Subject: Painting robot for our hire fleet

We hire out complete paint booths to furniture and machine makers, and we need a six-axis spray-painting robot arm on a covered floor track. We take 200 a year. They move from customer to customer, and people new to robots programme them. If a bad programme drives one of the three large joints past its range at full speed, it should cost us a small spare part, not a gearbox.

The arm must carry 7 kg on its tool flange, with the load's centre up to 150 mm in front of the flange and 100 mm off its axis. It must reach 1,450 mm from the shoulder to the wrist centre. We need 2.7 m of travel at 0.8 m/s, 150°/s at the large joints, 300°/s at the wrist, and repeatability within ±0.5 mm.

Our booths give the track and its carriage a floor strip of 4.6 m by 850 mm. Arm and track together may weigh 1,250 kg, and the track may be anchored. The booth is zone 1 for solvent vapour, and paint mist settles on everything. Compressed air is available.

The tool flange must follow ISO 9409-1-40-4-M6. The robot will run from our existing cabinets outside the booth, which have seven 200 V servo axes with brake outputs, and 24 V. The gun takes paint, atomising air and fan air through 8 mm hoses, pilot air through a 4 mm hose, and an earth wire.

The maker is a machine-building shop whose largest milling machine takes work 1 m long. We aim for €55,000 per robot ex works, without the cabinet.

# The design

## What the booth and the hire trade ask

Three needs shape the design: no spark in solvent vapour, 2.7 m of travel from a shop that mills 1 m, and joints that survive a beginner's programme. The worst static case is the arm stretched level with 7 kg, whose centre is then 1.70 m from the shoulder.

## Main choices

| Question | Chosen | Alternative, and why it loses |
|---|---|---|
| Track drive | rack and pinion | A 32 mm ball screw 3.4 m long whirls near 370 rpm (15.1 × 10⁷ × 28 / 3,400²); 0.8 m/s at 20 mm lead needs 2,400 |
| Bed | four 960 mm modules | A one-piece bed doesn't fit the milling machine |
| Explosion protection | ordinary servos in rooms held above booth pressure by air | Flameproof motors add weight that the shoulder must lift |
| Arm cables | through hollow joints | Outside, they collect paint and need a seal at every motor |
| Wrist motors | in the forearm, with belts | Nested shafts from the elbow need more gears and bearings; the two motors cost the elbow only about 10 N m |

## A straight track from short modules

Each module has two box beams between end bulkheads, on two feet. After welding, the seats of rail and rack are milled 3 mm deep in one set-up. The rib left between them is the reference edge for both. Facing bulkheads stand 6 mm apart, so raw faces never touch. Fitters align the ribs, then fill the gaps at the bolts with shims.

Four guide blocks run on rails 292 mm apart. The worst case is the shoulder hitting its hard stop with the arm across the track: 28 kN at 175 mm radius, or 4,900 N m. That puts 4,900 / 0.292 / 2 = 8.4 kN on a block, and with about 1 kN of weight and 78.7 × 4,900 / 78.5 / 4 = 1.2 kN from braking the arm I take 12 kN, which the guide's static rating must cover.

A 1.5 kW motor drives a belt, a 20:1 gearbox and a 44-tooth, module 3 pinion. Its rated 1,300 N accelerates about 400 kg at 3.2 m/s². The drive plate shifts 1 mm each way on its screws to set the backlash.

## What each axis holds

I estimate 40 kg for the lower arm at 0.36 m, 35 kg for the elbow at 0.775 m, 15 kg for the forearm at 1.2 m and 5 kg for the wrist at 1.45 m. With the payload, the shoulder holds 78.7 kg m × 9.81 = 770 N m.

| Axis | Needed at rest | Rated / peak | Motor, total ratio |
|---|---|---|---|
| Swivel | 0 | 470 / 1,400 N m | 1.5 kW, 123:1 |
| Shoulder | 770 N m | 970 / 2,900 N m | 2.5 kW, 153:1 |
| Elbow | 190 N m | 235 / 700 N m | 750 W, 123:1 |
| Roll | 20 N m | 44 / 133 N m | 200 W, 100:1 |
| Bend | 20 N m | 24 / 51 N m | 200 W, 80:1 |
| Twist | 7 N m | 11 / 23 N m | 100 W, 50:1 |

The shoulder's spare 200 N m equals 28 kg at the elbow. Iron weighs 2.7 times as much as aluminium, so the links beyond the shoulder are aluminium. Base and turret are iron, as no joint lifts them.

## Joints with a hole through them

Axes 1 to 3 use hollow cycloidal reducers behind a 3:1 spur stage, which puts the motor beside the bore. A steel tube keeps cables out of the grease. Bores are 45, 45 and 30 mm, and 17 mm at the roll axis, which has a hollow strain-wave unit. Its bearing allows 580 N m of tilt; I estimate 460 at the elbow's peak, still to be tested.

The price aim settles one layout here. Swivel and shoulder share a housing casting, gears, pinion and tube, although the swivel's rated torque is only half the shoulder's.

In the wrist, a belt under each side cover drives bend and twist. Twist turns the corner through stock mitre gears. Its motor must also turn when the bend axis moves, which the controller adds.

## A programme that runs past the end

On axes 1 to 3 a steel block meets a sleeved pin just past the working range. At 180°/s the stretched arm holds ½ × 78.5 × 3.14² = 390 J. The 25 mm pin of drawn stainless yields at 25³ / 6 × 450 MPa = 1,170 N m, so it absorbs this alone in 19° of bend, with 1,170 / 0.042 = 28 kN on the block. It is then pulled out and renewed. But if the shoulder's motor pushes on at its peak and the arm's weight helps, the path is 390 / (4,900 − 2,900 − 770) = 0.32 rad, or 55 mm at the pin. It then leans 53° and stands 46 mm high, only 4 mm above the block's near edge, with the rotor's energy still uncounted. The shoulder needs a stop that holds 4,900 N m over a longer path; it isn't in the model yet.

## Pieces and processes

At 200 a year a die for each large casting would not pay, so these are sand cast. Castings have 1.5° of draft on most walls and 3 mm of stock on machined faces.

| Pieces | Material | Process |
|---|---|---|
| Beams | mild steel S235 | sawn, welded, milled |
| Feet, bulkheads, carriers, carriage and drive plates | mild steel S235 | laser-cut, drilled |
| Shoes, cheeks | mild steel S235 | milled flat |
| Track and rack covers, skirts, troughs | stainless steel 304 | laser-cut, folded, brushed |
| Base, two main drive housings | cast iron | sand cast, machined |
| Turret | ductile iron | sand cast, milled |
| Dome, arm links, elbow and roll housings, covers, motor and belt cases | aluminium A356 | sand cast, machined |
| Wrist body | aluminium A356 | sand cast, bored |
| Gears, pinions | 16MnCr5 | hobbed, carburised, ground |
| Cable tubes, trunnion, mitre shaft | steel C45 | turned; tubes and shaft ground |
| Tool flange, stop pins | stainless steel 304 | turned |
| Wrist and bend pulleys, nose cap, gun adaptor | aluminium 6061-T6 | turned |
| Closing plates, motor plates, tie stands | mild steel S235 | laser-cut, some folded |

Servos, reducers, guides, rack, belts, bearings, seals, energy chain, conduit holders and gun are bought.

## Cables inside, paint outside

Power, signals and air reach the carriage through an energy chain on the wall side. Cables enter the purged rooms through potted glands and are plugged inside. The arm harness is tied on both sides of the large joints and takes their motion as twist.

The gun's hoses run outside in a conduit. Three 8 mm hoses alone need a 17.2 mm bore and the roll tube has 17. A leak also stays out of the rooms with live parts. From the forearm to the gun the hoses hang loose, so each can twist by itself.

Every cover of a purged room clamps metal on metal and squeezes an O-ring. At 0.04 MPa the dome's 254 mm opening pushes with 2.0 kN, or 250 N on each of eight M6 screws.

## Building and servicing

1. Weld and mill the modules; align, shim and bolt them; fit rails, rack, covers and carriage.
2. Build the main drives on the bench and bolt two to the turret. Join it to the base and lift both onto the carriage.
3. Add lower arm, elbow and forearm with wrist.
4. Pull in the harness, grease, close the covers and test for leaks.
5. Add gun, track drive, chain and conduit.

Swivel and shoulder motors come out through the dome's opening and the elbow motor through a hatch. The encoder batteries are changed from outside.

## Check against the brief

The model that follows doesn't yet have the changes asked for under overrun. They hold up its release, and so do the checks left under overrun, cabinet, 200 a year and €55,000.

| Target | Verdict |
|---|---|
| 7 kg at the stated offsets | Met at rest on every axis by estimated masses; bend is closest, 20 of 24 N m |
| 1,450 mm reach | Met: 725 + 725 |
| 2.7 m travel | Met: 3.03 m |
| 0.8 m/s | Met: 2,320 rpm at the motor, rated for 3,000 (1,500 W at 4.8 N m) |
| 150°/s and 300°/s | To be tested: shoulder motor at 3,830 rpm, roll motor at 5,000 |
| ±0.5 mm | To be tested |
| 4.6 m × 850 mm | Met: 4.12 m × 740 mm, with the energy chain's loop, which overhangs one end of the track |
| 1,250 kg | Estimated 265 + 200 × 3.84 = 1,033 kg; to be weighed |
| Zone 1 | To be tested and certified, battery circuit included |
| Paint mist | To be tested |
| Overrun costs a small part | Missed for the roll unit by my estimate: when the swivel hits its stop with the arm stretched, the masses beyond the roll bearing (17 kg m²) tilt it with 17 × 4,900 / 78.5 = 1,060 N m, and it allows 580. With the lower arm upright and the forearm level, only about 18 kg m² swing and stop harder: 8.7 × 4,900 / 18 = 2,370 N m. The elbow reducer's bearing, with 12.7 kg m² beyond it, then gets 12.7 × 4,900 / 18 = 3,460 N m. The swivel needs a softer stop that yields over a longer path at 2,450 N m, half as much as now and still above its motor's peak of 1,400. If the motor pushes on at that peak, the path is 390 / (2,450 − 1,400) = 0.37 rad, or 65 mm at 175 mm radius. A thinner pin won't do: the block meets it 42 mm up, so it would lean 57°, and its 76 mm would then stand only 41 mm high and let the block ride over. A form that holds its force over the whole path has to be worked out. The forearm needs a crossed-roller bearing of its own in place of the roll unit's, for at least 1.5 × 1,185 = 1,780 N m and in a wider roll housing; it will cost more, and its extra weight must stay within the spare 45 N m of the elbow and 200 N m of the shoulder. Whether the elbow reducer's bearing allows the 1,730 N m that remain must be checked with its maker. So must the tilt on the main reducers' bearings: up to 2,450 N m on the shoulder's when the swivel stops, and 4,900 on the swivel's when the shoulder stops. The shoulder needs the stop with a longer path described above. The rest is to be tested |
| Tool flange | Met: 50 mm spigot, four M6 on 40 mm |
| Existing cabinet | Missed by the cabinet alone: seven 200 V servos with 24 V brakes match it, still to be tested, but the six purge switches also need isolating barriers and a purge timer. Both come with each robot, in a box that stands outside the booth, and add to its price. Whether the cabinet lets them cut its drives and the robot's 24 V must still be checked |
| Gun lines | Met: three 8 mm hoses, one 4 mm, earth wire |
| 1 m milling limit | Met: module 954 mm, lower arm 945 mm |
| 200 a year | Not shown: no dies are needed, but the machine hours for 200 robots must be set against the shop's year |
| €55,000 | Not costed; shared drives, sand castings, folded sheet and stock mitre gears serve it. Bought parts, castings, hours and the purge box must be added up before release |

Three weak spots stay open. The guard round the rack is a labyrinth, not a seal; if mist reaches the teeth in the test, its slot needs brushes. The elbow's sealing face narrows to 4.5 mm at the corners of the motor notch; if it leaks, the flange must grow. Turret, elbow housing and motor case may hide shrinkage voids, so the first castings are X-rayed and leak-tested.

design.py (build123d, millimetres) builds the pieces and their assembly, and ends with product, the parts list, where each made piece names the folder of its shop programs. Its other words: bodies: what moves as one, the first standing still; joins: how the copies of a body hold; joints: a tree, each at 0 in the pose drawn; stops: copies that meet at the end of a range; couples: gears, screws, belts and cables; order: each copy with the way it comes from, and how far; show: about six seconds of the product at work; stands: false if it is held, hung or bolted down; mounted: what a wall, door or bench holds; yearly: how many are made in a year; spec: the ratings, loads, sizes and flows of such a product; drives: what moves each axis; tools: tool points with their payload; harnesses: wires and cables with their ends, holds and runs, cut to length. Part 1 of 6:

FILE: design.py
"""Six-axis spray-painting robot, 7 kg at 1450 mm, on a covered floor track."""
import functools
import math
from bisect import bisect
from itertools import accumulate
from typing import NamedTuple

from build123d import *


# ---------------------------------------------------------------- standard sizes
PITCH = {3: 0.5, 4: 0.7, 5: 0.8, 6: 1, 8: 1.25, 10: 1.5, 12: 1.75, 16: 2, 24: 3}
CLEARANCE = {3: 3.4, 4: 4.5, 5: 5.5, 6: 6.6, 8: 9, 10: 11, 12: 13.5, 16: 18}
COUNTERBORE = {3: 6.5, 4: 8, 5: 10, 6: 11, 8: 15, 10: 18, 12: 20, 16: 32}
CAP_HEAD = {3: 5.5, 4: 7, 5: 8.5, 6: 10, 8: 13, 10: 16, 12: 18, 16: 24}  # ISO 4762
HEX_KEY = {3: 2.5, 4: 3, 5: 4, 6: 5, 8: 6, 10: 8, 12: 10, 16: 14}
CAP, BUTTON, BOLT, SET = "ISO4762", "ISO7380", "ISO4017", "ISO4026"
WASHERED, TOOTHED = "socket cap screw with captive washer", "socket cap screw with captive toothed lock washer"
KEYWAY = {14: (5, 9.3), 19: (6, 12.3), 25: (8, 15.8)}  # DIN 6885, key h9 in a groove JS9: width, and the hub's groove from the axis
PLAY = 0.02  # a side, off every spigot and sliding shaft
WIDE_PLAY = 0.07  # off the large pilots and registers, and beside the stop blocks
TIGHT = 0.0012  # of its diameter, on a pressed tube
SLEEVE_STRETCH = 1.03
WASHER = {4: (4.3, 9, 0.8), 5: (5.3, 10, 1), 6: (6.4, 12, 1.6), 8: (8.4, 16, 1.6), 10: (10.5, 20, 2), 12: (13, 24, 2.5), 16: (17, 30, 3)}  # ISO 7089
BEARING_FIT = 0.01  # on the diameter, in a small bearing's housing; twice that in a large one
LEAD_IN = 0.5
EDGE_BREAK = 0.3  # on cut edges that a hand meets
DIAMOND_TIGHT = 0.02  # on a diamond pin's shank, p6 in H7, so that it cannot turn
DIAMOND_LAND = 0.2  # of a diamond pin's diameter: its hole may lie 2.5 times the head's play nearer or farther
STOCK = 3  # on machined faces of castings
DRAFT = 1.5
GASKET_LAND, GASKET_STRETCH = 3, 1.02  # a cover's O-ring lies in a groove this far from the opening, stretched over the groove's inner wall
O_RING, O_RING_GROOVE = 2, (2.7, 1.5)  # cord; width, depth
FACE_RING, FACE_RING_DEPTH = 1.5, 1.15  # cord of a face seal; depth of its recess
LUG = 1  # an earth wire's ring under its screw
EARTH_SPOT = (14, 0.3)  # spot face under that ring, masked from the paint
ZERO_PIN = (4, 6)  # each axis is at its zero when a two-pin gauge enters the holes on both sides of the joint
GREASE_PLUG = (10, 8)  # DIN 906 M10x1
GREASE_PORT = 8  # through a cycloidal reducer's output face
EYE, EYE_SPOT = (12, 24), (30, 2.5)  # thread for a lifting eye and its depth; its spot face. A set screw keeps the paint out
GLAND = (20, 11, 24, 22, 30)  # M20x1.5: thread, its length, flats, body, its length
DRILL_POINT = 140
WAYS = {"+X": (1, 0, 0), "-X": (-1, 0, 0), "+Y": (0, 1, 0), "-Y": (0, -1, 0), "+Z": (0, 0, 1), "-Z": (0, 0, -1)}


def polar(r, angle):
    return r * math.cos(math.radians(angle)), r * math.sin(math.radians(angle))


def ring(pcd, count, first=0, x=0, y=0):
    return [(x + u, y + v) for u, v in (polar(pcd / 2, first + k * 360 / count) for k in range(count))]


def corners(a, b, x=0, y=0):
    return [(x + i * a / 2, y + j * b / 2) for i, j in ((-1, -1), (1, -1), (1, 1), (-1, 1))]


def grown(size, by):
    """A diameter, or a rectangle (width, height, corner radius), larger by so much all round."""
    return (size[0] + 2 * by, size[1] + 2 * by, size[2] + by) if isinstance(size, tuple) else size + 2 * by


def on(way, level, points=((0, 0),)):
    """Places on the face that looks that way, z out of the metal; points are given on the two other axes."""
    k = "XYZ".index(way[1])
    return [Plane((*p[:k], level, *p[k:]), (0, 1, 0) if k == 0 else (1, 0, 0), WAYS[way]).location for p in points]


def around(r, z, angles):
    """Places on a cylinder about Z, looking outward."""
    return [Plane((*polar(r, a), z), (0, 0, 1), (*polar(1, a), 0)).location for a in angles]


class Holes(NamedTuple):
    places: list
    d: float
    depth: float  # of the full diameter
    drill: float
    drilled: float  # depth of the drill
    kind: str = "plain"
    pitch: float = 0
    sink: tuple = (0, 0)  # counterbore: diameter, depth
    through: bool = True
    point: float = DRILL_POINT

    @property
    def seats(self):
        return [p * Pos(0, 0, -self.sink[1]) for p in self.places]


def plain(places, d, depth, through=True):
    return Holes(places, d, depth, d, depth, through=through)


def clear(places, m, depth, sunk=0):
    return Holes(places, CLEARANCE[m], depth, CLEARANCE[m], depth, sink=(COUNTERBORE[m], sunk))


def tapped(places, m, depth, through=False, pitch=None, drilled=None):
    pitch = pitch or PITCH[m]
    return Holes(places, m, depth, round(m - pitch, 1), drilled or depth + (0 if through else 2 * pitch), "tapped", pitch, through=through)


def reamed(places, d, depth, through=False):
    return Holes(places, d, depth, d - (0.2 if d < 13 else 0.5), depth + (0 if through else 1), "reamed", through=through)


def earth_hole(places, m, depth):
    return tapped(places, m, depth)._replace(sink=EARTH_SPOT)


def grease_holes(places, drilled, depth=GREASE_PLUG[0]):
    return tapped(places, GREASE_PLUG[0], depth, pitch=1, drilled=drilled)


def grease_way(places, length):
    """From a link's outside to under its reducer's port, and a little past it; made with a long HSS drill."""
    return grease_holes(places, length + 8, GREASE_PLUG[0] + 1)._replace(point=118)


def grease_port(places, depth):
    return plain(places, GREASE_PORT, depth, False)._replace(sink=(GREASE_PORT + 1 + 2 * FACE_RING, FACE_RING_DEPTH))


def eye_holes(places):
    return tapped(places, *EYE)._replace(sink=EYE_SPOT)


def zero_hole(r, z, angle, frame=Pos(), depth=ZERO_PIN[1]):
    return reamed([frame * place for place in around(r, z, [angle])], ZERO_PIN[0], depth)._replace(drilled=depth)


class Seat(NamedTuple):
    place: Location
    steps: list  # (diameter, depth), widest first


# ---------------------------------------------------------------- axes and pose
DECK = 350  # carriage top above the floor
SHOULDER_HEIGHT = 450
LOWER_ARM = 725
FOREARM = 725
FLANGE_REACH = 100
ARM_OFFSET = 186  # inner face of the lower arm from axis 1
SWIVEL, SHOULDER, ELBOW, BEND = -45, 9, 0, 8  # from: down the booth, upright, square, straight
RANGES = {"swivel": (-170, 170), "shoulder": (-100, 140), "elbow": (-62, 235), "roll": (-200, 200), "bend": (-150, 150), "twist": (-400, 400)}
TRAVEL = (-2330, 700)


# ---------------------------------------------------------------- servos and joint drives
class Servo(NamedTuple):
    watts: int
    grams: int
    frame: float
    pilot: float
    pcd: float
    m: int
    flange: float
    stator: float
    brake: tuple  # diameter, length
    encoder: tuple
    shaft: tuple
    end_screw: int  # 0: a flat in place of key and end screw

    @property
    def holes(self):
        return clear(on("+Z", self.flange, ring(self.pcd, 4, 45)), self.m, self.flange)

    @property
    def seat(self):
        """The recess of its O-ring, and its pilot's bore."""
        return [(self.pilot + 3.6, FACE_RING_DEPTH), (self.pilot, SERVO_PILOT + 1)]

    @property
    def end_hole(self):
        return tapped(on("-Z", -self.shaft[1]), self.end_screw, 16)

    @property
    def power_socket(self):
        return 0, self.frame / 2 + 2, self.stator + self.brake[1] / 2

    @property
    def encoder_socket(self):
        return 0, self.encoder[0] / 2 + 6, self.stator + self.brake[1] + self.encoder[1] / 2


SERVO_2500 = Servo(2500, 8200, 100, 95, 115, 6, 10, 125, (88, 48), (60, 32), (19, 37), 6)
SERVO_1500 = SERVO_2500._replace(watts=1500, grams=5600, stator=85)
SERVO_750 = Servo(750, 3100, 80, 70, 90, 5, 8, 84, (72, 38), (56, 26), (14, 34), 5)
SERVO_200 = Servo(200, 1300, 60, 50, 70, 4, 6, 56, (54, 32), (46, 22), (14, 28), 5)
SERVO_200_FLAT = SERVO_200._replace(shaft=(14, 20), end_screw=0)
SERVO_100 = Servo(100, 700, 40, 30, 46, 3, 5, 56, (37, 30), (34, 22), (8, 20), 0)
SERVO_PILOT = 3
SERVO_SHOULDER = 6
FLAT = 0.5  # depth of a shaft's flat
END_WASHER = {5: (18, 2), 6: (22, 2), 10: (34, 3)}  # DIN 440


class Stop(NamedTuple):
    """A steel block, keyed into a drive housing, that meets a sleeved pin on the next link square on. A hard overrun bends the pin, which is then renewed."""
    pin: tuple  # diameter, length in its socket, free length
    puller: int  # thread in the pin's end
    pad: tuple  # diameter, length
    block: tuple  # along the axis, width, height
    lever: float  # from the link's face to the block
    sunk: float
    m: int
    screws: tuple  # from the block's near end

    @property
    def holes(self):
        return clear(on("+Z", self.block[2], [(x, 0) for x in self.screws]), self.m, self.block[2])._replace(sink=(CAP_HEAD[self.m] + 1, self.m + 0.5))

    @property
    def pocket(self):
        """Its size and its middle."""
        return (self.block[0] + 12, self.block[1] + 2 * WIDE_PLAY, 6), (self.block[0] / 2, 0)

    @property
    def pin_profile(self):
        d, held, free = self.pin
        return [(0, 1 - held), (d / 2 + PLAY, 1 - held, 1), (d / 2 + PLAY, free, 1), (0, free)]

    @property
    def pad_bore(self):
        """Free; the sleeve is stretched over the pin."""
        return round(self.pin[0] / SLEEVE_STRETCH, 1)

    @property
    def puller_hole(self):
        return tapped(on("+Z", self.pin[2]), self.puller, 1.5 * self.puller)

    def socket(self, places):
        return reamed(places, *self.pin[:2])


# The pins are drawn 304, which flows at 450 MPa. The large one yields at 1170 N m, and takes the 400 J of the stretched arm at full speed in 20 degrees of bend, with 28 kN on the block;
# the small one yields at 310 N m, and takes the elbow's 65 J in 12 degrees, with 10 kN.
MAIN_STOP = Stop(pin=(25, 56, 76), puller=10, pad=(34, 36), block=(42, 22, 35), lever=42, sunk=8, m=10, screws=(11, 31))
ELBOW_STOP = Stop(pin=(16, 40, 60), puller=6, pad=(30, 30), block=(36, 20, 30), lever=32, sunk=5, m=8, screws=(9, 27))


class Drive(NamedTuple):
    """A hollow reducer with its spur stage and housing; z runs from the output face to the motor, which stands off along x."""
    servo: Servo
    length: float
    carrier: float
    carrier_floor: float
    case: float
    flange: tuple  # diameter, from, to
    case_bolts: tuple  # circle, thread, angles
    output_bolts: tuple  # circle, thread, count
    tube: float
    seal: tuple  # outside, width
    shaft: float
    gear_bore: float
    gear_bolts: tuple  # circle, thread
    gear_z: float
    gear_width: float
    module: float
    teeth: tuple
    floor: float
    seat: float
    outer: float
    register: float
    mount_bolts: tuple  # circle, thread, angles, counterbore's diameter and depth
    stop: Stop = None
    stop_angles: tuple = ()
    port_angle: float = 0  # grease goes in from the link through a port on the output's bolt circle, and out by the housing's plug

    @property
    def offset(self):
        return self.module * sum(self.teeth) / 2

    @property
    def pinion_length(self):
        return self.seat - SERVO_SHOULDER - self.gear_z + 1

    @property
    def tube_seat(self):
        """Diameter and end of the cable tube's press seat."""
        return round(self.tube * (1 + TIGHT), 2), self.carrier_floor

    @property
    def o_ring_z(self):
        return (self.flange[2] + self.length) / 2

    @property
    def mount_points(self):
        return [polar(self.mount_bolts[0] / 2, a) for a in self.mount_bolts[2]]

    @property
    def case_points(self):
        return [polar(self.case_bolts[0] / 2, a) for a in self.case_bolts[2]]

    @property
    def port(self):
        return polar(self.output_bolts[0] / 2, self.port_angle)

    @property
    def output_points(self):
        return ring(self.output_bolts[0], self.output_bolts[2], 180 / self.output_bolts[2])


MAIN_DRIVE = Drive(servo=SERVO_1500, length=72, carrier=176, carrier_floor=15, case=210, flange=(250, 42, 64), case_bolts=(230, 10, range(15, 360, 30)), output_bolts=(140, 12, 8),
                   tube=50, seal=(62, 7), shaft=80, gear_bore=58, gear_bolts=(69, 5), gear_z=83, gear_width=14, module=1.5, teeth=(27, 81),
                   floor=104, seat=120, outer=310, register=300, mount_bolts=(280, 10, range(40, 360, 40), (18, 18)), stop=MAIN_STOP, stop_angles=(180,), port_angle=45)
SHOULDER_DRIVE = MAIN_DRIVE._replace(servo=SERVO_2500, stop_angles=(151, -111), port_angle=180)
ELBOW_DRIVE = Drive(servo=SERVO_750, length=60, carrier=130, carrier_floor=15, case=156, flange=(182, 36, 54), case_bolts=(170, 6, range(15, 360, 30)), output_bolts=(100, 10, 6),
                    tube=35, seal=(47, 7), shaft=64, gear_bore=44, gear_bolts=(54, 4), gear_z=70, gear_width=12, module=1.5, teeth=(20, 60),
                    floor=88, seat=104, outer=228, register=222, mount_bolts=(205, 8, [30 + 37.5 * k for k in range(9)], (17, 24)), stop=ELBOW_STOP, stop_angles=(158, -165), port_angle=60)
# The roll unit's bearing allows 580 N m of tilt; forearm and payload put 100 on it at rest, and 460 at the elbow's peak torque.
ROLL_DRIVE = Drive(servo=SERVO_200, length=48, carrier=60, carrier_floor=8, case=115, flange=(142, 0, 24), case_bolts=(100, 5, [22.5 * k for k in range(2, 15)]), output_bolts=(132, 5, 12),
                   tube=22, seal=(32, 7), shaft=42, gear_bore=28, gear_bolts=(35, 3), gear_z=60, gear_width=8, module=1, teeth=(28, 56),
                   floor=73, seat=88, outer=188, register=182, mount_bolts=(170, 6, range(30, 360, 60), (13, 70)))
SUNK = 26  # a main reducer's output face lies this deep in its link
JOINT_GAP = 2
REGISTER = 3  # height of a housing's rim
OUTPUT_PILOT = 6
DOWEL = (10, 20)  # a diamond pin: the pilot centres the link, and the pin only clocks it
GREASE_ANGLES, ROLL_GREASE_ANGLES = (52,), (56.25, -56.25)
TIE_FOOT = [(-46, -9), (-46, 9)]
TIE_LEG_X, TIE_NECK, TIE_Z = -14, (12, 14), 122
TIE_BRACKET = dict(t=3, foot=42, leg=TIE_Z + 14, width=30)
TIE_STAND = dict(t=2, foot=20, leg=36, width=24)
TIE_STAND_SCREWS, TIE_STAND_WINDOW, TIE_STAND_Z = [(-15, -6), (-15, 6)], (25, 6, 10), 32  # the window's height on the leg, length and width; the bridge over it
TUBE_COLLAR, TUBE_WALL = 3, 2.5


def stop_radius(drive):
    return drive.outer / 2 + 3 + drive.stop.pad[0] / 2


def stop_places(d, axis=Pos()):
    return [axis * around(d.outer / 2 - d.stop.sunk, SUNK + d.stop.lever, [a])[0] for a in d.stop_angles]


def housing_profile(d):
    r, top, low = d.outer / 2, d.seat + REGISTER, SUNK + JOINT_GAP
    inside = [(d.register / 2, top, LEAD_IN), (d.register / 2, d.seat), (d.tube / 2 + 1, d.seat, LEAD_IN), (d.tube / 2 + 1, d.floor + d.seal[1]), (d.seal[0] / 2, d.floor + d.seal[1]), (d.seal[0] / 2, d.floor, LEAD_IN)]
    if d is ROLL_DRIVE:
        return [(ROLL_NECK / 2, JOINT_GAP, 1), (ROLL_NECK / 2, 22), (r - 8, 62), (r, 69), (r, top, LEAD_IN), *inside, (31, d.floor), (31, d.length), (d.case / 2, d.length), (d.case / 2, ROLL_STEP, LEAD_IN),
                (d.flange[0] / 2 + 1, ROLL_STEP), (d.flange[0] / 2 + 1, JOINT_GAP + ROLL_SEAL[2]), (ROLL_SEAL[1] / 2, JOINT_GAP + ROLL_SEAL[2]), (ROLL_SEAL[1] / 2, JOINT_GAP, LEAD_IN)]
    return [(r, low, 2), (r, top, 1), *inside, (d.case / 2, d.floor), (d.case / 2, d.flange[2], 1), (d.flange[0] / 2 + 1, d.flange[2]), (d.flange[0] / 2 + 1, low, LEAD_IN)]


def housing_holes(d):
    low = JOINT_GAP + (0 if d is ROLL_DRIVE else SUNK)
    holes = {"mount": clear(on("-Z", low, d.mount_points), d.mount_bolts[1], d.seat - low)._replace(sink=d.mount_bolts[3]),
             "motor": tapped(on("+Z", d.seat, ring(d.servo.pcd, 4, 45, d.offset)), d.servo.m, d.servo.m + 5)}
    if d is ROLL_DRIVE:
        return holes | {"case": clear(on("+Z", d.seat, d.case_points), d.case_bolts[1], d.seat - d.length)._replace(sink=(11, 7)),
                        "grease": grease_holes(around(86, 55, ROLL_GREASE_ANGLES), 56, 13),
                        "zero": zero_hole(83, 40, 180)}
    return holes | {"case": tapped(on("-Z", d.flange[2], d.case_points), d.case_bolts[1], 2 * d.case_bolts[1] + 2),
                    **({"eye": eye_holes(around(d.outer / 2, 88, [0]))} if d is SHOULDER_DRIVE else {"tie": tapped(on("+Z", d.seat, TIE_FOOT), 5, 11)}),
                    "grease": grease_holes(around(d.outer / 2, d.floor - 8, GREASE_ANGLES), (d.outer - d.case) / 2 + 1),
                    "zero": zero_hole(d.outer / 2, low + 8, 90),
                    "stop": tapped([place * Pos(x, 0) for place in stop_places(d) for x in d.stop.screws], d.stop.m, d.stop.m + 8)}


def motor_seat(d):
    pinion = d.module * (d.teeth[0] + 2)
    return Seat(on("+Z", d.seat, [(d.offset, 0)])[0], [*d.servo.seat, (math.ceil(pinion) + 2, 38 if d is ROLL_DRIVE else d.seat - d.floor + 1)])


def gear_holes(d):
    return clear(on("+Z", d.gear_width, ring(d.gear_bolts[0], 4, 45)), d.gear_bolts[1], d.gear_width)


def gear_profile(module, teeth, bore, width, length=0, hub=0):
    tip = module * (teeth + 2) / 2
    hub = hub / 2 or math.floor(tip - 2.25 * module - 1)
    top = [(hub, width), (hub, length, LEAD_IN)] if length else []
    return [(tip, 0, 0.3), (tip, width, 0.3), *top, (bore / 2, length or width, LEAD_IN), (bore / 2, 0, LEAD_IN)]


def tube_profile(d):
    """Its seal track is the smaller, so that it passes the reducer's bore unscratched."""
    r, bore, top, (seat, end) = d.tube / 2, d.tube / 2 - TUBE_WALL, d.seat - 1, d.tube_seat
    return [(r + TUBE_COLLAR, 0, 0.3), (r + TUBE_COLLAR, TUBE_COLLAR), (seat / 2, TUBE_COLLAR), (seat / 2, end), (r - PLAY, end), (r - PLAY, top, 0.8), (bore, top, 1), (bore, 0, 1.5)]


def reducer_holes(d):
    grip = d.flange[2] - d.flange[1]
    holes = {"gear": tapped(on("+Z", d.gear_z, ring(d.gear_bolts[0], 4, 45)), d.gear_bolts[1], 14)}
    if d is ROLL_DRIVE:
        return holes | {"output": clear(on("+Z", grip, d.output_points), d.output_bolts[1], grip), "case": tapped(on("+Z", d.length, d.case_points), d.case_bolts[1], 13)}
    return holes | {"output": tapped(on("-Z", 0, d.output_points), d.output_bolts[1], 23), "case": clear(on("-Z", d.flange[1], d.case_points), d.case_bolts[1], grip),
                    "dowel": reamed(on("-Z", 0, [(d.output_bolts[0] / 2, 0)]), DOWEL[0], DOWEL[1] / 2), "port": plain(on("-Z", 0, [d.port]), GREASE_PORT, d.length)}


def mount_holes(d, plane):
    """The tapped holes in the link that a drive housing is bolted to."""
    return tapped([plane.location * p for p in on("-Z", d.seat, d.mount_points)], d.mount_bolts[1], min(2 * d.mount_bolts[1] + 2, 18))


# ---------------------------------------------------------------- track
MODULE, MODULES, TRACK_END = 960, 4, 980
MODULE_Y = [TRACK_END - (k + 0.5) * MODULE for k in range(MODULES)]
TRACK_MIDDLE = TRACK_END - MODULES * MODULE / 2
FOOT = (740, 100, 20)
FOOT_X, FOOT_Y = -30, 400
FOOT_ANCHORS = [(x, 22) for x in (-345, 345)]
FOOT_LEVELLERS = tapped(on("+Z", FOOT[2], [(x, -22) for x in (-345, 345)]), 16, FOOT[2], True)
FOOT_EARTH = earth_hole(on("+Z", FOOT[2], [(-322, -36)]), 5, 12)
BULKHEAD_T = 15
BED_SHIM, BED_GAP = 50, 3  # a module ends this gap short of its pitch, so that raw faces never touch: a shim pack at each bolt takes up what sawing and welding leave
BEAM = dict(w=120, h=200, wall=12, r=18, length=MODULE - 2 * (BULKHEAD_T + BED_GAP))
BEAM_X = 150
RIB = 3  # the seats are milled so deep; the rib left between them is the reference edge of rail and rack
BEAM_TOP = BEAM["h"] - RIB
BED_TOP = FOOT[2] + BEAM_TOP
RAIL_X, RACK_HOLE_X, SKIRT_HOLE_X = 146, 185, 192
RAIL_PITCH, RACK_PITCH, COVER_PITCH = 60, 120, 480


def spaced(pitch, length=MODULE, middle=0):
    return [middle + (k + 0.5) * pitch - length / 2 for k in range(length // pitch)]


BEAM_HOLES = {name: tapped(on("+Z", BEAM_TOP, [(x - BEAM_X, y) for y in spaced(pitch)]), m, BEAM["wall"] - RIB, True)
              for name, x, pitch, m in (("rail", RAIL_X, RAIL_PITCH, 6), ("rack", RACK_HOLE_X, RACK_PITCH, 8))}
BEAM_HOLES["skirt"] = tapped(on("+Z", BEAM_TOP, [(SKIRT_HOLE_X - BEAM_X, y) for y in spaced(COVER_PITCH)]), 5, BEAM["wall"] - RIB + 1, True)
RAIL = (23, 3820, 22)
RAIL_HOLES = clear(on("+Z", RAIL[2], [(0, y) for y in spaced(RAIL_PITCH, MODULES * MODULE)]), 6, RAIL[2], 9)
BLOCK = (48, 84, 40)
BLOCK_SPAN, BLOCK_BOLTS, BLOCK_PORT = 530, 35, 34  # the grease ports lie in the tops of its end caps
BLOCK_HOLES = tapped(on("+Z", BLOCK[2], corners(BLOCK_BOLTS, BLOCK_BOLTS)), 6, 9)
COVER_TOP, COVER_WIDTH, COVER_LIP, COVER_T = 320, 400, 35, 2
COVER_LENGTH = MODULE - 1
CARRIER_T, CARRIER_TOP = 10, COVER_TOP - COVER_T
COVER_SCREWS = corners(300, BEAM["length"] - CARRIER_T)
CARRIER_HALF = [(50, 178), (50, 294), (190, 294), (190, CARRIER_TOP)]
CARRIER_SCREWS = [(-30, 196), (30, 196)]
CARRIER_HOLES = {"cover": tapped(on("+Y", CARRIER_TOP, [(x, CARRIER_T / 2) for x, y in COVER_SCREWS[:2]]), 5, 11),
                 "bulkhead": clear(on("+Z", CARRIER_T, CARRIER_SCREWS), 8, CARRIER_T)}
SKIRT = dict(t=COVER_T, foot=93, leg=148, width=COVER_LENGTH, upstand=35)  # upstand and cover lip leave 3 above and below the shoe, and hide the rail
SKIRT_X = 268
SKIRT_SCREWS = [(SKIRT_HOLE_X - SKIRT_X, y) for y in spaced(COVER_PITCH)]
BULKHEAD = (436, BEAM_TOP - 1)  # it ends under the seats, so that the cutter passes over it
BULKHEAD_Z = FOOT[2] + BULKHEAD[1] / 2
BULKHEAD_BOLTS, BULKHEAD_WINDOW = corners(136, 136, 0, BULKHEAD_Z), 90
BED_DOWEL = (12, 35)
BULKHEAD_HOLES = {"carrier": tapped(on("+Z", BULKHEAD_T, CARRIER_SCREWS), 8, BULKHEAD_T, True),
                  "dowel": reamed(on("-Z", 0, ring(136, 2, 0, 0, BULKHEAD_Z)), BED_DOWEL[0], BULKHEAD_T, True)}
END_PLATE = (BULKHEAD[0], COVER_TOP - FOOT[2], 15)
BUFFER = (50, 70, 10, 10)
TRACK_ZERO_X = 100
END_PLATE_HOLES = {"buffer": tapped(on("+Z", END_PLATE[2], [(x, 267) for x in (-140, 140)]), BUFFER[2], END_PLATE[2], True),
                   "bed": tapped(on("+Z", END_PLATE[2], BULKHEAD_BOLTS), 12, END_PLATE[2], True),
                   "zero": zero_hole(COVER_TOP, END_PLATE[2] / 2, 90, Pos(-TRACK_ZERO_X, 0))}
CARRIAGE = (450, 670, 24)
CARRIAGE_Y = -125
SHOE = (130, CARRIAGE[1], 25)
SHOE_X = (CARRIAGE[0] - SHOE[0]) / 2
SHOE_Z = BED_TOP + BLOCK[2]
CHEEK = (20, CARRIAGE[1], DECK - CARRIAGE[2] - SHOE_Z - SHOE[2])
CHEEK_X = (CARRIAGE[0] - CHEEK[0]) / 2
CHEEK_BOLTS = spaced(70, 700)
CHEEK_DOWELS, CHEEK_DOWEL = (-210, 210), (10, 80)  # on the rack's side only; the other side follows its rail
CHEEK_HOLES = {"bolt": clear(on("+Z", CHEEK[2], [(0, y) for y in CHEEK_BOLTS]), 10, CHEEK[2]),
               "dowel": reamed(on("+Z", CHEEK[2], [(0, y) for y in CHEEK_DOWELS]), CHEEK_DOWEL[0], CHEEK[2], True)}
SHOE_PORTS, NIPPLE_Z = [k * (BLOCK_SPAN / 2 + BLOCK_PORT) for k in (-1, 1)], 14
SHOE_HOLES = {"block": clear(on("+Z", SHOE[2], [p for k in (-1, 1) for p in corners(BLOCK_BOLTS, BLOCK_BOLTS, RAIL_X - SHOE_X, k * BLOCK_SPAN / 2)]), 6, SHOE[2], 7),
              "cheek": tapped(on("+Z", SHOE[2], [(CHEEK_X - SHOE_X, y) for y in CHEEK_BOLTS]), 10, SHOE[2], True),
              "dowel": reamed(on("+Z", SHOE[2], [(CHEEK_X - SHOE_X, y) for y in CHEEK_DOWELS]), CHEEK_DOWEL[0], SHOE[2], True),
              "port": plain(on("-Z", 0, [(RAIL_X - SHOE_X, y) for y in SHOE_PORTS]), 3, NIPPLE_Z, False),
              "nipple": grease_holes(on("+X", SHOE[0] / 2, [(y, NIPPLE_Z) for y in SHOE_PORTS]), CARRIAGE[0] / 2 - RAIL_X + 2)}
RACK_MODULE, RACK_TEETH, RACK_WIDTH, RACK_BACK, RACK_X = 3, 405, 29, 26, -200
TRACK_PINION = dict(module=RACK_MODULE, teeth=44, bore=25, width=22, length=36, hub=50)
TRACK_PINION_Z = BED_TOP + 5
GEARBOX_X = RACK_X - RACK_MODULE * TRACK_PINION["teeth"] / 2
TRACK_BELT_SPAN = 170
TRACK_MOTOR_X, TRACK_MOTOR_Y = GEARBOX_X + TRACK_BELT_SPAN, -355
RACK_START = TRACK_MOTOR_Y - 265 * math.pi * RACK_MODULE
RACK_LENGTH = RACK_TEETH * math.pi * RACK_MODULE
RACK_SCREWS, RACK_COVER_SCREWS = ([(-RACK_HOLE_X - RACK_X, y) for y in spaced(pitch, MODULES * MODULE, TRACK_MIDDLE - RACK_START) if 0 < y < RACK_LENGTH] for pitch in (RACK_PITCH, COVER_PITCH))
RACK_HOLES = {"bed": clear(on("+Z", RACK_WIDTH, RACK_SCREWS), 8, RACK_WIDTH, 9), "cover": tapped(on("+Z", RACK_WIDTH, RACK_COVER_SCREWS), 5, 11)}
# Roof and skirt put the rack's teeth 30 deep in a slot that faces the wall and just passes the pinion; the roof's upstand closes the way to the rail, up to the shoe.
RACK_COVER = dict(t=1.5, foot=59, leg=9, width=COVER_LENGTH)
RACK_COVER_HOLES = [(-RACK_HOLE_X - RACK_X - RACK_BACK, y) for y in spaced(COVER_PITCH)]
RACK_SKIRT = dict(t=1.5, foot=23, leg=40, width=COVER_LENGTH)
RACK_SKIRT_TOP, RACK_SKIRT_SCREW, RACK_SKIRT_NOTCH = BED_TOP - 1, 28, (10, 30)  # the notches clear the bulkheads and their welds
RACK_SKIRT_HOLES = clear(on("-X", -RACK_SKIRT["t"], [(y, RACK_SKIRT_SCREW) for y in spaced(COVER_PITCH)]), 5, RACK_SKIRT["t"])
BEAM_HOLES["rack skirt"] = tapped(on("+X", BEAM["w"] / 2, [(y, RACK_SKIRT_TOP - RACK_SKIRT_SCREW - FOOT[2]) for y in spaced(COVER_PITCH)]), 5, BEAM["wall"], True)
GEARBOX = dict(frame=80, body=76, length=88, pilot=60, pcd=92, input=38)
GEARBOX_HOLES = tapped(on("+Z", 0, ring(GEARBOX["pcd"], 4, 45)), 6, 12, True)
GEARBOX_END_HOLE = tapped(on("-Z", TRACK_PINION_Z + 1 - DECK), 10, 20)
GUARD = dict(d=164, bore=144, h=42, lid=6, hub=53, plate=2)  # hangs under the gearbox
GUARD_FLAT, GUARD_STEP = 61, (31, 18)  # 2 clear of the rack; 2 clear of the rack's cover
GUARD_PROFILE = [(GUARD["d"] / 2, -GUARD["h"], LEAD_IN), (GUARD["d"] / 2, 0, 2), (GUARD["hub"] / 2, 0, LEAD_IN), (GUARD["hub"] / 2, -GUARD["lid"]), (GUARD["bore"] / 2, -GUARD["lid"]), (GUARD["bore"] / 2, -GUARD["h"], LEAD_IN)]
GUARD_SCREWS, GUARD_PLATE_SCREWS = ring(64, 4, 45), [polar((GUARD["d"] + GUARD["bore"]) / 4, a) for a in (70, 180, 290)]
GUARD_HOLES = {"gearbox": clear(on("+Z", 0, GUARD_SCREWS), 5, GUARD["lid"]), "plate": tapped(on("-Z", -GUARD["h"], GUARD_PLATE_SCREWS), 4, 10),
               "lubricator": tapped(around(GUARD["d"] / 2, 2 - GUARD["h"] + TRACK_PINION["width"] / 2, [90]), 10, 11, True, 1)}
GEARBOX_GUARD_HOLES = tapped(on("-Z", -GEARBOX["length"], GUARD_SCREWS), 5, 10)
CASE = dict(w=148, d=170, h=200, r=34, wall=5, flange=8)
CASE_X, CASE_Y = -104, -370
CASE_WINDOW = grown((CASE["w"], CASE["d"], CASE["r"]), -CASE["wall"])
CASE_FLANGE = (CASE["w"] + 4, CASE["d"] + 4, 8)
CASE_SCREWS = (136, 158)
CASE_SPOT = dict(d=40, depth=1.5, out=10.6)  # the screws' seats lie too close under the wall for a counterbore: a T-slot cutter mills them from the corners
CASE_SPOTS = corners(*(span + 2 * CASE_SPOT["out"] for span in CASE_SCREWS))
CASE_GRIP = CASE["flange"] - CASE_SPOT["depth"]
CASE_PAD_X, CASE_PAD_Y, CASE_PAD_TOP = -CASE_FLANGE[0] / 2, -28, 150
CASE_HOLES = {"flange": clear(on("+Z", CASE_GRIP, corners(*CASE_SCREWS)), 5, CASE_GRIP),
              "feed": tapped(on("-X", CASE_PAD_X, [(CASE_PAD_Y, 19)]), 10, 12, True, 1),
              "gland": tapped(on("-X", CASE_PAD_X, [(CASE_PAD_Y, z) for z in (48, 84)]), GLAND[0], 12, True, 1.5),
              "monitor": tapped(on("-X", CASE_PAD_X, [(CASE_PAD_Y, 130)]), GLAND[0], 12, True, 1.5)}
MONITOR = dict(stud=8, d=36, length=45, bore=8)
MONITOR_SOCKET = (30, 0, 26)
DRIVE_PLATE_T = 12
DRIVE_PLATE = [(24, -457), (24, -283), (-196, -283), (-196, 320), (-326, 320), (-326, -410), (-244, -410), (-228, -457)]
BELT_CASE_H, BELT_CASE_NOSE = 38, (200, 96, 48)
BELT_ROOM_H, BELT_ROOM = 28, (TRACK_BELT_SPAN + 74, 74, 37)
CASE_SEAT = Pos(CASE_X, CASE_Y, BELT_CASE_H)
BELT_WINDOW = (112, 78, 39)  # over the gearbox's pulley: the belt is laid on and its tension felt through it
BELT_LID_T, BELT_LID_END = 2, CASE_X - CASE_FLANGE[0] / 2 - 2
BELT_LID_SCREWS = [(GEARBOX_X + x, TRACK_MOTOR_Y + y) for x, y in ((-43, 0), (40, -43), (40, 43))]
BELT_SLACK, BELT_TAKE_UP = 5, 2  # the case slides so far toward the gearbox, and away from it
BELT_CASE_LUG = (204, 28, 5)
BELT_CASE_SLOT = (BELT_SLACK + BELT_TAKE_UP + CLEARANCE[6], CLEARANCE[6], CLEARANCE[6] / 2)
BELT_CASE_SLOTS = corners(175, 142, CASE_X, CASE_Y)  # outside the motor case, whose floor has no through hole but the motor's
BELT_CASE_SCREWS = [(x - (BELT_SLACK - BELT_TAKE_UP) / 2, y) for x, y in BELT_CASE_SLOTS]
BELT_CASE_SEAT = Seat(on("+Z", BELT_CASE_H, [(TRACK_MOTOR_X, TRACK_MOTOR_Y)])[0], [*SERVO_1500.seat, (70, 12)])
BELT_CASE_HOLES = {"motor": tapped(on("+Z", BELT_CASE_H, ring(SERVO_1500.pcd, 4, 45, TRACK_MOTOR_X, TRACK_MOTOR_Y)), 6, 12),
                   "case": tapped(on("+Z", BELT_CASE_H, corners(*CASE_SCREWS, CASE_X, CASE_Y)), 5, 13),
                   "lid": tapped(on("+Z", BELT_CASE_H, BELT_LID_SCREWS), 4, 10),
                   "breather": tapped(on("-Y", CASE_Y - CASE_FLANGE[1] / 2 - 1, [(TRACK_MOTOR_X, BELT_CASE_H / 2)]), 10, 12, pitch=1, drilled=68)._replace(sink=(20, 2.5))}
CHAIN = dict(w=84, h=56, wall=6, link=60)
CHAIN_SHELF, CHAIN_COMB = 2, (6, 10)  # thickness of shelf and separators; width and pitch of the teeth that the lines are tied to
CHAIN_TIER = (CHAIN["h"] - CHAIN_SHELF) / 2 - CHAIN["wall"]
CHAIN_ROOMS = {name: (x, tier * (CHAIN_TIER + CHAIN_SHELF) / 2, width) for name, x, tier, width in (  # by harness: the middle of its compartment at the moving end, and its width
    ("Signal", -25, 1, 22), ("Upper power", 0, 1, 24), ("Main power", 25, 1, 22), ("Track supply", -24.5, -1, 23), ("Monitors", -5, -1, 12), ("Supply", 19.5, -1, 33))}
CHAIN_X, CHAIN_MOVING_Y, CHAIN_FIXED_Y = -280, 290, -1670
CHAIN_LYING, CHAIN_LOOP, CHAIN_R = 38, 16, 170
CHAIN_TIES = (-68, -42)  # on an end bracket's lower and upper comb
CHAIN_SCREWS = [(-36, -42), (36, -42)]
TROUGH = dict(t=COVER_T, width=120, lip=36, length=MODULE - 1)
TROUGH_SCREWS = [(-48, -FOOT_Y), (-48, FOOT_Y)]
TROUGH_HOLES = TROUGH_SCREWS + [(x, CHAIN_FIXED_Y - MODULE_Y[2] + y) for x, y in CHAIN_SCREWS]
FOOT_TROUGH_HOLE = tapped(on("+Z", FOOT[2], [(CHAIN_X + TROUGH_SCREWS[0][0] - FOOT_X, 0)]), 5, FOOT[2], True)
POST = dict(t=5, foot=50, leg=158, width=80)
POST_X, POST_Y, POST_HOLDER_Z, POST_LEAN = -232, -229, 134, 20
POST_SCREWS = [(-34, -25), (-34, 25)]
DRIVE_TIES = [Pos(x, y, DRIVE_PLATE_T) * Rot(0, 0, 180) for x, y in ((-324, -205), (-300, -170))]
DRIVE_PLATE_HOLES = {"carriage": plain(on("+Z", DRIVE_PLATE_T, [(10, -415), (10, -325), (-214, -415), (-208, -265), (-208, -125), (-208, 155)]), 10, DRIVE_PLATE_T),  # 1 of play each way sets the backlash
                     "gearbox": clear(on("+Z", DRIVE_PLATE_T, ring(GEARBOX["pcd"], 4, 45, GEARBOX_X, TRACK_MOTOR_Y)), 6, DRIVE_PLATE_T, 6.5),
                     "belt case": tapped(on("+Z", DRIVE_PLATE_T, BELT_CASE_SCREWS), 6, DRIVE_PLATE_T, True),
                     "post": tapped(on("+Z", DRIVE_PLATE_T, [(POST_X + y, POST_Y - x) for x, y in POST_SCREWS]), 6, DRIVE_PLATE_T, True),
                     "tie": tapped([place * Pos(*p) for place in DRIVE_TIES for p in TIE_STAND_SCREWS], 4, DRIVE_PLATE_T, True),
                     "chain": tapped(on("+Z", DRIVE_PLATE_T, [(CHAIN_X + x, CHAIN_MOVING_Y + y) for x, y in CHAIN_SCREWS]), 5, DRIVE_PLATE_T, True)}
DRIVE_PLATE_SEAT = Seat(on("+Z", DRIVE_PLATE_T, [(GEARBOX_X, TRACK_MOTOR_Y)])[0], [(GEARBOX["pilot"], DRIVE_PLATE_T + 0.5)])

# ---------------------------------------------------------------- base
BASE_FOOT = (380, 400, 22, 40)  # width, length, height, corner
BASE_BOLTS, BASE_DOWELS, BASE_DOWEL = corners(320, 320), [(168, -110), (168, 110)], (12, 32)
BASE_DOWEL_SUNK = 12  # in the carriage
BASE_PIN_SHANK = (16, 11.5)  # the second is a diamond pin, whose thicker shank is shut in under the base
BASE_DECK = 130  # face of reducer 1
BASE_TOP = BASE_DECK + SUNK
BASE_WAIST = 141
BASE_ROOM = (125, 30, 103)  # radius, floor, ceiling
BASE_OPENING = 190
ARCH = dict(w=252, h=228, r=50, front=-215, back=-187, tunnel=148, z=119)
ARCH_RECESS, ARCH_WINDOW, ARCH_DEPTH = (216, 190, 36), (178, 152, 17), 10
FRONT_PLATE = (ARCH_RECESS[0] - 2, ARCH_RECESS[1] - 2, ARCH_RECESS[2] - 1)
FRONT_PLATE_T = 5
FRONT_SCREWS = corners(198, 100) + corners(110, 172)
ENTRY_PAD = (-150, 210, 130)  # face, length, top
ENTRY_Z, ENTRY_WINDOW, ENTRY_PLATE, ENTRY_PLATE_T = 72, (150, 36, 10), (184, 70, 8), 5
ENTRY_SCREWS = corners(170, 56) + ring(56, 2, 90)
ENTRY_PLATE_HOLES = {"gland": tapped(on("+Z", ENTRY_PLATE_T, [(x, 0) for x in (60, 28, -4, -60)]), GLAND[0], ENTRY_PLATE_T, True, 1.5),
                     "purge": tapped(on("+Z", ENTRY_PLATE_T, [(-32, 0)]), 10, ENTRY_PLATE_T, True, 1)}
AIR_FITTING, INLET_STUD = 22, 16  # lengths outside and through the wall
BOTTOM_PLATE, BOTTOM_SCREWS, BOTTOM_DEPTH = (230, 3), ring(212, 6), 9
BASE_TIE_PAD, BASE_TIE_AT = (24, 28, 4), Pos(10, -78, BASE_ROOM[2] - 20) * Rot(180, 0, 0)
BASE_SEATS = [Seat(on("+Z", BASE_TOP)[0], [(MAIN_DRIVE.case + 4, SUNK - OUTPUT_PILOT), (MAIN_DRIVE.carrier, SUNK)]), Seat(on("-Z", 0)[0], [(BOTTOM_PLATE[0] + 2, BOTTOM_DEPTH)])]
FRONT_SEAT, BOTTOM_SEAT, ENTRY_SEAT = *on("-Y", ARCH["front"] + ARCH_DEPTH, [(0, ARCH["z"])]), *on("-Z", BOTTOM_DEPTH), *on("-X", ENTRY_PAD[0], [(0, ENTRY_Z)])
BASE_GREASE_Z = 118
BASE_GREASE = grease_way(around(BASE_WAIST + 2, BASE_GREASE_Z, [MAIN_DRIVE.port_angle]), BASE_WAIST + 2 - MAIN_DRIVE.output_bolts[0] / 2)
BASE_HOLES = {"foot": clear(on("+Z", BASE_FOOT[2], BASE_BOLTS), 16, BASE_FOOT[2], 2),
              "foot dowel": reamed(on("-Z", 0, BASE_DOWELS), BASE_DOWEL[0], BASE_FOOT[2], True),
              "reducer": clear(on("-Z", BASE_ROOM[2], MAIN_DRIVE.output_points), 12, BASE_DECK - BASE_ROOM[2], 2),
              "dowel": reamed(on("+Z", BASE_DECK, [(MAIN_DRIVE.output_bolts[0] / 2, 0)]), DOWEL[0], 12),
              "stop": MAIN_STOP.socket(on("+Z", BASE_TOP, [(0, stop_radius(MAIN_DRIVE))])),
              "port": grease_port(on("+Z", BASE_DECK, [MAIN_DRIVE.port]), BASE_DECK - BASE_GREASE_Z),
              "bottom": tapped(on("-Z", BOTTOM_DEPTH, BOTTOM_SCREWS), 5, 11),
              "front": tapped(on("-Y", ARCH["front"] + ARCH_DEPTH, [(x, ARCH["z"] + z) for x, z in FRONT_SCREWS]), 5, 10.5),
              "entry": tapped([ENTRY_SEAT * Pos(*p) for p in ENTRY_SCREWS], 5, 10),
              "earth": earth_hole(on("-X", ENTRY_PAD[0], [(80, 119)]), 5, 12),
              "zero": reamed(on("-X", ENTRY_PAD[0], [(0, 122)]), *ZERO_PIN)}
BASE_TIE_HOLES = tapped([BASE_TIE_AT * Pos(*p) for p in TIE_STAND_SCREWS], 4, 10)
PLUG_BRACKET = dict(t=2, foot=24, leg=38, width=130)
PLUG_BRACKET_AT, PLUG_BRACKET_SCREWS, PLUG_Z = Pos(-60, 0, BOTTOM_DEPTH) * Rot(0, 0, 180), [(-16, -55), (-16, 55)], 26
PLUG_WINDOWS = {"main": (-42, 13.4, 30.2), "upper": (0, 10, 35.2), "brakes": (41, 10, 26.8)}  # y, height, width: for Mega-Fit and Mini-Fit panel housings, which snap in by their ears
TRUNK_TIE_AT = Pos(25, 9, BOTTOM_DEPTH) * Rot(0, 0, 90)
BOTTOM_PLATE_HOLES = tapped([BOTTOM_SEAT.inverse() * at * Pos(*p) for at, points in ((PLUG_BRACKET_AT, PLUG_BRACKET_SCREWS), (TRUNK_TIE_AT, TIE_STAND_SCREWS)) for p in points], 4, BOTTOM_PLATE[1], True)
BOARD = (110, 46, 1.6)
BOARD_SCREWS = corners(100, 36)
BOARD_AT, BOARD_SPACER = (-22, -42), 8
CELL = (14.5, 62)  # IEC 60086 size AA, longer by the potted head that holds its limiter
CELL_HOLDER, CELL_CAP_THREAD = (18, CELL[1] + 4), tapped(on("+Z", 6), 16, 6, True, 1)
ENCODER_LINES = {"+5V": "red", "GND": "black", "BAT": "orange", "SCREEN": "grey", "DP": "blue", "DN": "white"}
ENCODER_NETS = {joint: [f"{joint.upper()}_{line}" if line in ("DP", "DN") else line for line in ENCODER_LINES] for joint in RANGES}
CABINET_PINS = ["+24V", "+24V", "GND", "GND"] + ["SCREEN"] * len(RANGES) + [net for nets in reversed(ENCODER_NETS.values()) for net in nets[-2:]]
ENCODER_PLUGS = {"J2": ("swivel", "shoulder", "elbow"), "J3": ("roll", "bend", "twist")}
FRONT_PLATE_HOLES = {"board": tapped(on("+Z", FRONT_PLATE_T, [(BOARD_AT[0] + x, BOARD_AT[1] + y) for x, y in BOARD_SCREWS]), 3, FRONT_PLATE_T, True),
                     "monitor": tapped(on("+Z", FRONT_PLATE_T, [(66, 15)]), GLAND[0], FRONT_PLATE_T, True, 1.5),
                     "cell": tapped(on("+Z", FRONT_PLATE_T, [(66, -62), (66, -30)]), 20, FRONT_PLATE_T, True, 1.5)}

# ---------------------------------------------------------------- turret, about the crossing of axes 1 and 2
OUTPUT_Y = -ARM_OFFSET - SUNK
SWIVEL_PLANE = Plane((0, 0, BASE_DECK - SHOULDER_HEIGHT), (1, 0, 0), (0, 0, 1))
SHOULDER_PLANE = Plane((0, OUTPUT_Y, 0), (0, 0, 1), (0, 1, 0))
ABOUT_Y = Plane((0, 0, 0), (0, 0, 1), (0, 1, 0))
ABOUT_X = Plane((0, 0, 0), (0, 1, 0), (1, 0, 0))
TURRET_FOOT = SWIVEL_PLANE.origin.Z + MAIN_DRIVE.seat
TURRET_SIDE = OUTPUT_Y + MAIN_DRIVE.seat
TURRET_R, TURRET_WALL, TURRET_OPENING = MAIN_DRIVE.outer / 2, 10, 125
DOME_CENTRE, DOME_SEAM, DOME_WALL, DOME_OPENING = 20, 74, 5, 128
DOME_SCREWS, DOME_WINDOW = ring(274, 8, 22.5), 254
NECK_PLANE = Plane((0, 0, 0), (0, 0, 1), (-1, 0, 0))
NECK = [(-186, -76, 72, -147, 122, 6, 0), (-150, -76, 72, -147, 110, 6, 0), (-90, -76, 71, -147, 96, 6, 0), (-20, -76, 68, -147, 90, 5, 0)]  # square enough for the swivel motor to lift out
TURRET_HOLES = {"swivel": mount_holes(MAIN_DRIVE, SWIVEL_PLANE), "shoulder": mount_holes(SHOULDER_DRIVE, SHOULDER_PLANE), "dome": tapped(on("+Y", DOME_SEAM, DOME_SCREWS), 6, 12)}
# With the one in the shoulder's drive housing, three lifting threads stand round the centre of mass of the turret, and of the folded arm on its base.
TURRET_EYE_ANGLES = (50, -50)
TURRET_EYES = eye_holes([ABOUT_Y.location * place for place in around(TURRET_R, 0, TURRET_EYE_ANGLES)])
DOME_SUNK = DOME_SEAM - DOME_CENTRE  # the sphere's centre under the dome's rim
DOME_RIM = math.sqrt(TURRET_R ** 2 - DOME_SUNK ** 2)
DOME_HOLES = clear(on("+Z", 32, DOME_SCREWS), 6, 32, 24)

# ---------------------------------------------------------------- lower arm: x along it, y to its back, z outward
ARM_WIDTH, ARM_WALL, ARM_WEB = 106, 11, 44
ARM_MID, ARM_WEB_MID = ARM_WIDTH / 2, (SUNK + ARM_WEB) / 2
ARM = [(x, -half, half, 4, ARM_WIDTH - 4, 4.5, ARM_MID) for x, half in ((10, 113), (70, 107), (150, 95), (240, 86), (400, 80), (560, 78), (650, 84), (720, 92))]
ARM_HUBS = [(0, 120, SHOULDER_DRIVE), (LOWER_ARM, 100, ELBOW_DRIVE)]
CAP_INSET, CAP_RIM, CAP_HEIGHT, CAP_PARTING = 8, 20, 13, 7
HOLDER = dict(width=24, height=56, span=60, foot=7)
CLAMP_RING, GUIDE_RING = (31, 43, 24, 1), (44, 56, 56, 3)  # bore, outside, length, flare
ARM_PADS, ARM_PAD_Y = (225, 605), 94
ARM_BOSS, ARM_BOSSES = 20, corners(420, 90, 390)  # on the outer flank, for the user's paint valves; screws keep their threads clean
ARM_STOPS = [(stop_radius(SHOULDER_DRIVE), MAIN_STOP), (LOWER_ARM - stop_radius(ELBOW_DRIVE), ELBOW_STOP)]
ARM_TIES = [Pos(x, -6, ARM_WEB) * Rot(0, 0, -90) for x in (78, LOWER_ARM - 58)]


def cap_window(hub):
    return 2 * (hub - CAP_INSET - CAP_RIM)


def cap_screws(hub):
    return ring(cap_window(hub) + CAP_RIM, 6, 30)


def cap_holes(hub):
    return clear(on("+Z", CAP_HEIGHT, cap_screws(hub)), 5, CAP_HEIGHT, 6)

def hub_holes(x, hub, d):
    return {"reducer": clear(on("+Z", ARM_WEB, [(x + u, v) for u, v in d.output_points]), d.output_bolts[1], ARM_WEB - SUNK)._replace(sink=(WASHER[d.output_bolts[1]][1] + 2, 2)),
            "dowel": reamed(on("-Z", SUNK, [(x + d.output_bolts[0] / 2, 0)]), DOWEL[0], 11),
            "port": grease_port(on("-Z", SUNK, [(x + d.port[0], -d.port[1])]), ARM_WEB_MID - SUNK),
            "cable": plain(on("+Z", ARM_WEB, [(x, 0)]), d.tube, ARM_WEB - SUNK),
            "cap": tapped(on("+Z", ARM_WIDTH, [(x + u, v) for u, v in cap_screws(hub)]), 5, 11)}


ARM_SEATS = [Seat(on("-Z", 0, [(x, 0)])[0], [(d.case + 4, SUNK - OUTPUT_PILOT), (d.carrier, SUNK)]) for x, hub, d in ARM_HUBS]
ARM_HOLES = {**{f"{name} stop": stop.socket(on("-Z", 0, [(x, 0)])) for name, (x, stop) in zip(("shoulder", "elbow"), ARM_STOPS)},
             "holder": tapped(on("+Y", ARM_PAD_Y, [(x, ARM_MID + k * HOLDER["span"] / 2) for x in ARM_PADS for k in (-1, 1)]), 5, 12)}
ARM_TIE_HOLES = tapped([place * Pos(*p) for place in ARM_TIES for p in TIE_STAND_SCREWS], 4, 10)
ARM_ZEROS = [zero_hole(hub, ARM_WEB_MID, angle, Pos(x, 0), 8) for (x, hub, d), angle in zip(ARM_HUBS, (-90, 0))]
ARM_GREASE = [grease_way([Pos(x, 0) * place for place in around(hub, ARM_WEB_MID, [-d.port_angle])], hub - d.output_bolts[0] / 2) for x, hub, d in ARM_HUBS]
ARM_EARTH = earth_hole(on("+Z", ARM_WEB, [(0, 72)]), 4, 10)
ARM_BOSS_HOLES = tapped(on("+Z", ARM_WIDTH, ARM_BOSSES), 5, 10)
POST_HOLES = tapped(on("+X", 0, ring(HOLDER["span"], 2, -POST_LEAN, 0, POST_HOLDER_Z)), 5, POST["t"], True)
HOLDER_HOLES = clear(on("+Z", HOLDER["foot"], [(0, k * HOLDER["span"] / 2) for k in (-1, 1)]), 5, HOLDER["foot"])

# ---------------------------------------------------------------- elbow housing, about the crossing of axes 3 and 4
NOSE, ELBOW_BACK, ELBOW_FAR, ELBOW_WALL = 138, -132, 70, 9
ELBOW_PLANE = Plane((0, OUTPUT_Y, 0), (-1, 0, 0), (0, 1, 0))
ROLL_PLANE = Plane((NOSE + ROLL_DRIVE.seat, 0, 0), (0, 0, 1), (-1, 0, 0))
ELBOW_SIDE = OUTPUT_Y + ELBOW_DRIVE.seat
ELBOW_BODY = [(ELBOW_BACK - STOCK, -92, 48, -66, 66, 5, 0), (-70, -97, 58, -76, 76, 4.5, 0), (30, -92, 62, -86, 86, 3, 0), (95, -78, 66, -85, 85, 2.4, 0), (128, -72, 68, -83, 83, 2.1, 0)]
ELBOW_OPENING, NOSE_OPENING = 90, 70
ELBOW_NOTCH, ELBOW_NOTCH_DEPTH = (SERVO_750.frame + 2, SERVO_750.frame + 2, 11), 40  # for the motor; milled with the flange, so that its corners leave a sure land
BACK_Y, BACK_PLATE, BACK_PLATE_T, BACK_WINDOW, BACK_SCREWS = -22, (130, 124, 34), 5, (92, 86, 22), corners(96, 90)
BACK_SEAT = on("-X", ELBOW_BACK, [(BACK_Y, 0)])[0]
HATCH_X, HATCH, HATCH_SCREWS = -18, (176, 96, 20), corners(90, 116) + corners(196, 56)  # the elbow's motor comes out through it
HATCH_PLATE, HATCH_BOSS = grown(HATCH, 18), grown(HATCH, 20)
HATCH_SEAT = on("+Y", ELBOW_FAR, [(HATCH_X, 0)])[0]
ROLL_NECK, ROLL_STEP, ROLL_SEAL = 160, 31, (142, 152, 6)
ELBOW_HOLES = {"elbow": mount_holes(ELBOW_DRIVE, ELBOW_PLANE), "roll": mount_holes(ROLL_DRIVE, ROLL_PLANE),
               "hatch": tapped([HATCH_SEAT * Pos(*p) for p in HATCH_SCREWS], 5, 11),
               "back": tapped(on("-X", ELBOW_BACK, [(BACK_Y + y, z) for y, z in BACK_SCREWS]), 5, 12)}

# ---------------------------------------------------------------- forearm and wrist, about the wrist centre: x forward, y down, z to the left
FOREARM_ROOT = ROLL_PLANE.origin.X - FOREARM
FORK_OUT, FORK_IN, FORK_DEPTH = 60, 44, 138
FOREARM_BODY = [(x, -y, y, -z, z, n, 0) for x, y, z, n in ((-494, 62, 55, 2.1), (-460, 66, 62, 3.2), (-420, 68, 70, 6), (-200, 66, 70, 6), (-20, 65, 70, 6), (65, 65, 70, 6))]
FOREARM_ROOM = [(x, -y, y, -z, z, n, 0) for x, y, z, n in ((-481, 44, 38, 2.5), (-420, 57, 46, 4), (-150, 55, 46, 4))]
FOREARM_THROAT, FOREARM_COLLAR = 24, 150
FOREARM_FLAT = -474  # the side faces are milled from here on
FOREARM_WINDOW = (-405, -160, 68, 20)
SIDE_COVER = dict(span=365, r=58, inner=44.5, h=29, wall=5)
SIDE_WINDOW, SIDE_MOUTH = (SIDE_COVER["span"] + 92, 92, 46), 10  # milled so deep, to clear the motor plates
SIDE_GASKET = grown(SIDE_WINDOW, -GASKET_LAND / 2)  # a milled edge needs half the land of a cast one
SIDE_MIDDLE, SIDE_SCREW_R = (-SIDE_COVER["span"] / 2, 0), 53.5
SIDE_SCREWS = [(x, k * SIDE_SCREW_R) for x in (-280, -145, -10) for k in (-1, 1)] + [(SIDE_SCREW_R, 0), (-SIDE_COVER["span"] - SIDE_SCREW_R, 0)]
COVER_HOLDER = Pos(-325, 0, SIDE_COVER["h"]) * Rot(0, 0, -14)
SIDE_COVER_HOLES = {"rim": clear(on("+Z", SIDE_COVER["h"], SIDE_SCREWS), 4, SIDE_COVER["h"], 11),
                    "holder": tapped([COVER_HOLDER * Pos(0, k * HOLDER["span"] / 2) for k in (-1, 1)], 5, 11)}
BELT_PITCH, BELT_LINE, BELT_BACK = 5, 0.57, 1.7  # HTD 5M
GROOVE = dict(r=1.65, depth=2.2, tip=0.5)  # HTD 5M
WRIST_PULLEY, TRACK_PULLEY = dict(teeth=20, width=10.5), dict(teeth=40, width=17)
PULLEY_FLANGE = 2
PULLEY_Z = 67.5
BEND_SPAN, TWIST_SPAN = 200, 300
FOREARM_TIE_AT = Pos(-TWIST_SPAN, -25, FORK_OUT + TIE_STAND["t"]) * Rot(0, 0, 90) * Rot(180, 0, 0)  # its leg hangs into the window
MOTOR_PLATE = dict(t=5, width=89, screws=80, slot=4)
OUTLET_HOLE = tapped(on("+Z", MOTOR_PLATE["t"], [(0, 27)]), 6, MOTOR_PLATE["t"], True)  # in the twist motor's plate, for the purge air
FORK_BORE = 70
SUPPORT_BEARING, SHAFT_BEARING, FORK_SEAL, NOSE_SEAL = (60, 78, 10), (8, 22, 7), (60, 70, 5), (45, 55, 5)
WRIST_R, WRIST_BOSS, WRIST_HALF, WRIST_FACE = 40, 36, 42, 60
WRIST_BORE, WRIST_FLOOR, WRIST_CORE = 40, 30, 14
BEND_UNIT = dict(output=FORK_SEAL[0], face=40, flange=86, top=65, pcd=78, output_pcd=30, pilot=20, pilot_end=34)
TWIST_UNIT = dict(output=45, face=88, flange=74, top=68, pcd=66, output_pcd=16, pilot=48, back=42)
TWIST_DOWEL, TWIST_DOWEL_AT = (5, 12), (0, -17)
BEND_DOWEL, BEND_DOWEL_AT = (5, 16), polar(BEND_UNIT["output_pcd"] / 2, 90)
TRUNNION_PCD, TRUNNION_ENDS, TRUNNION_SEAT = 50, (26, 66), SHAFT_BEARING[1] - BEARING_FIT
WRIST_SHAFT = 8
MITRE = dict(module=1.25, teeth=20, back=23, hub=22, face=6, screw=19)
FOREARM_SEATS = [Seat(on("+Z", FORK_OUT)[0], [(FORK_BORE, FORK_OUT - FORK_IN + 1)]),
                 Seat(on("-Z", -FORK_OUT)[0], [(SUPPORT_BEARING[1] - 2 * BEARING_FIT, SUPPORT_BEARING[2]), (FORK_BORE, FORK_OUT - FORK_IN + 1)]),
                 Seat(on("-X", FOREARM_ROOT)[0], [(ROLL_DRIVE.carrier, 5)])]


def plate_screws(servo, x=0):
    return corners(servo.frame - 10, MOTOR_PLATE["screws"], x)


def plate_holes(servo):
    return tapped(on("+Z", MOTOR_PLATE["t"], ring(servo.pcd, 4, 45)), servo.m, MOTOR_PLATE["t"], True)


def pulley_radius(teeth):
    return round(teeth * BELT_PITCH / 2 / math.pi - BELT_LINE, 2)
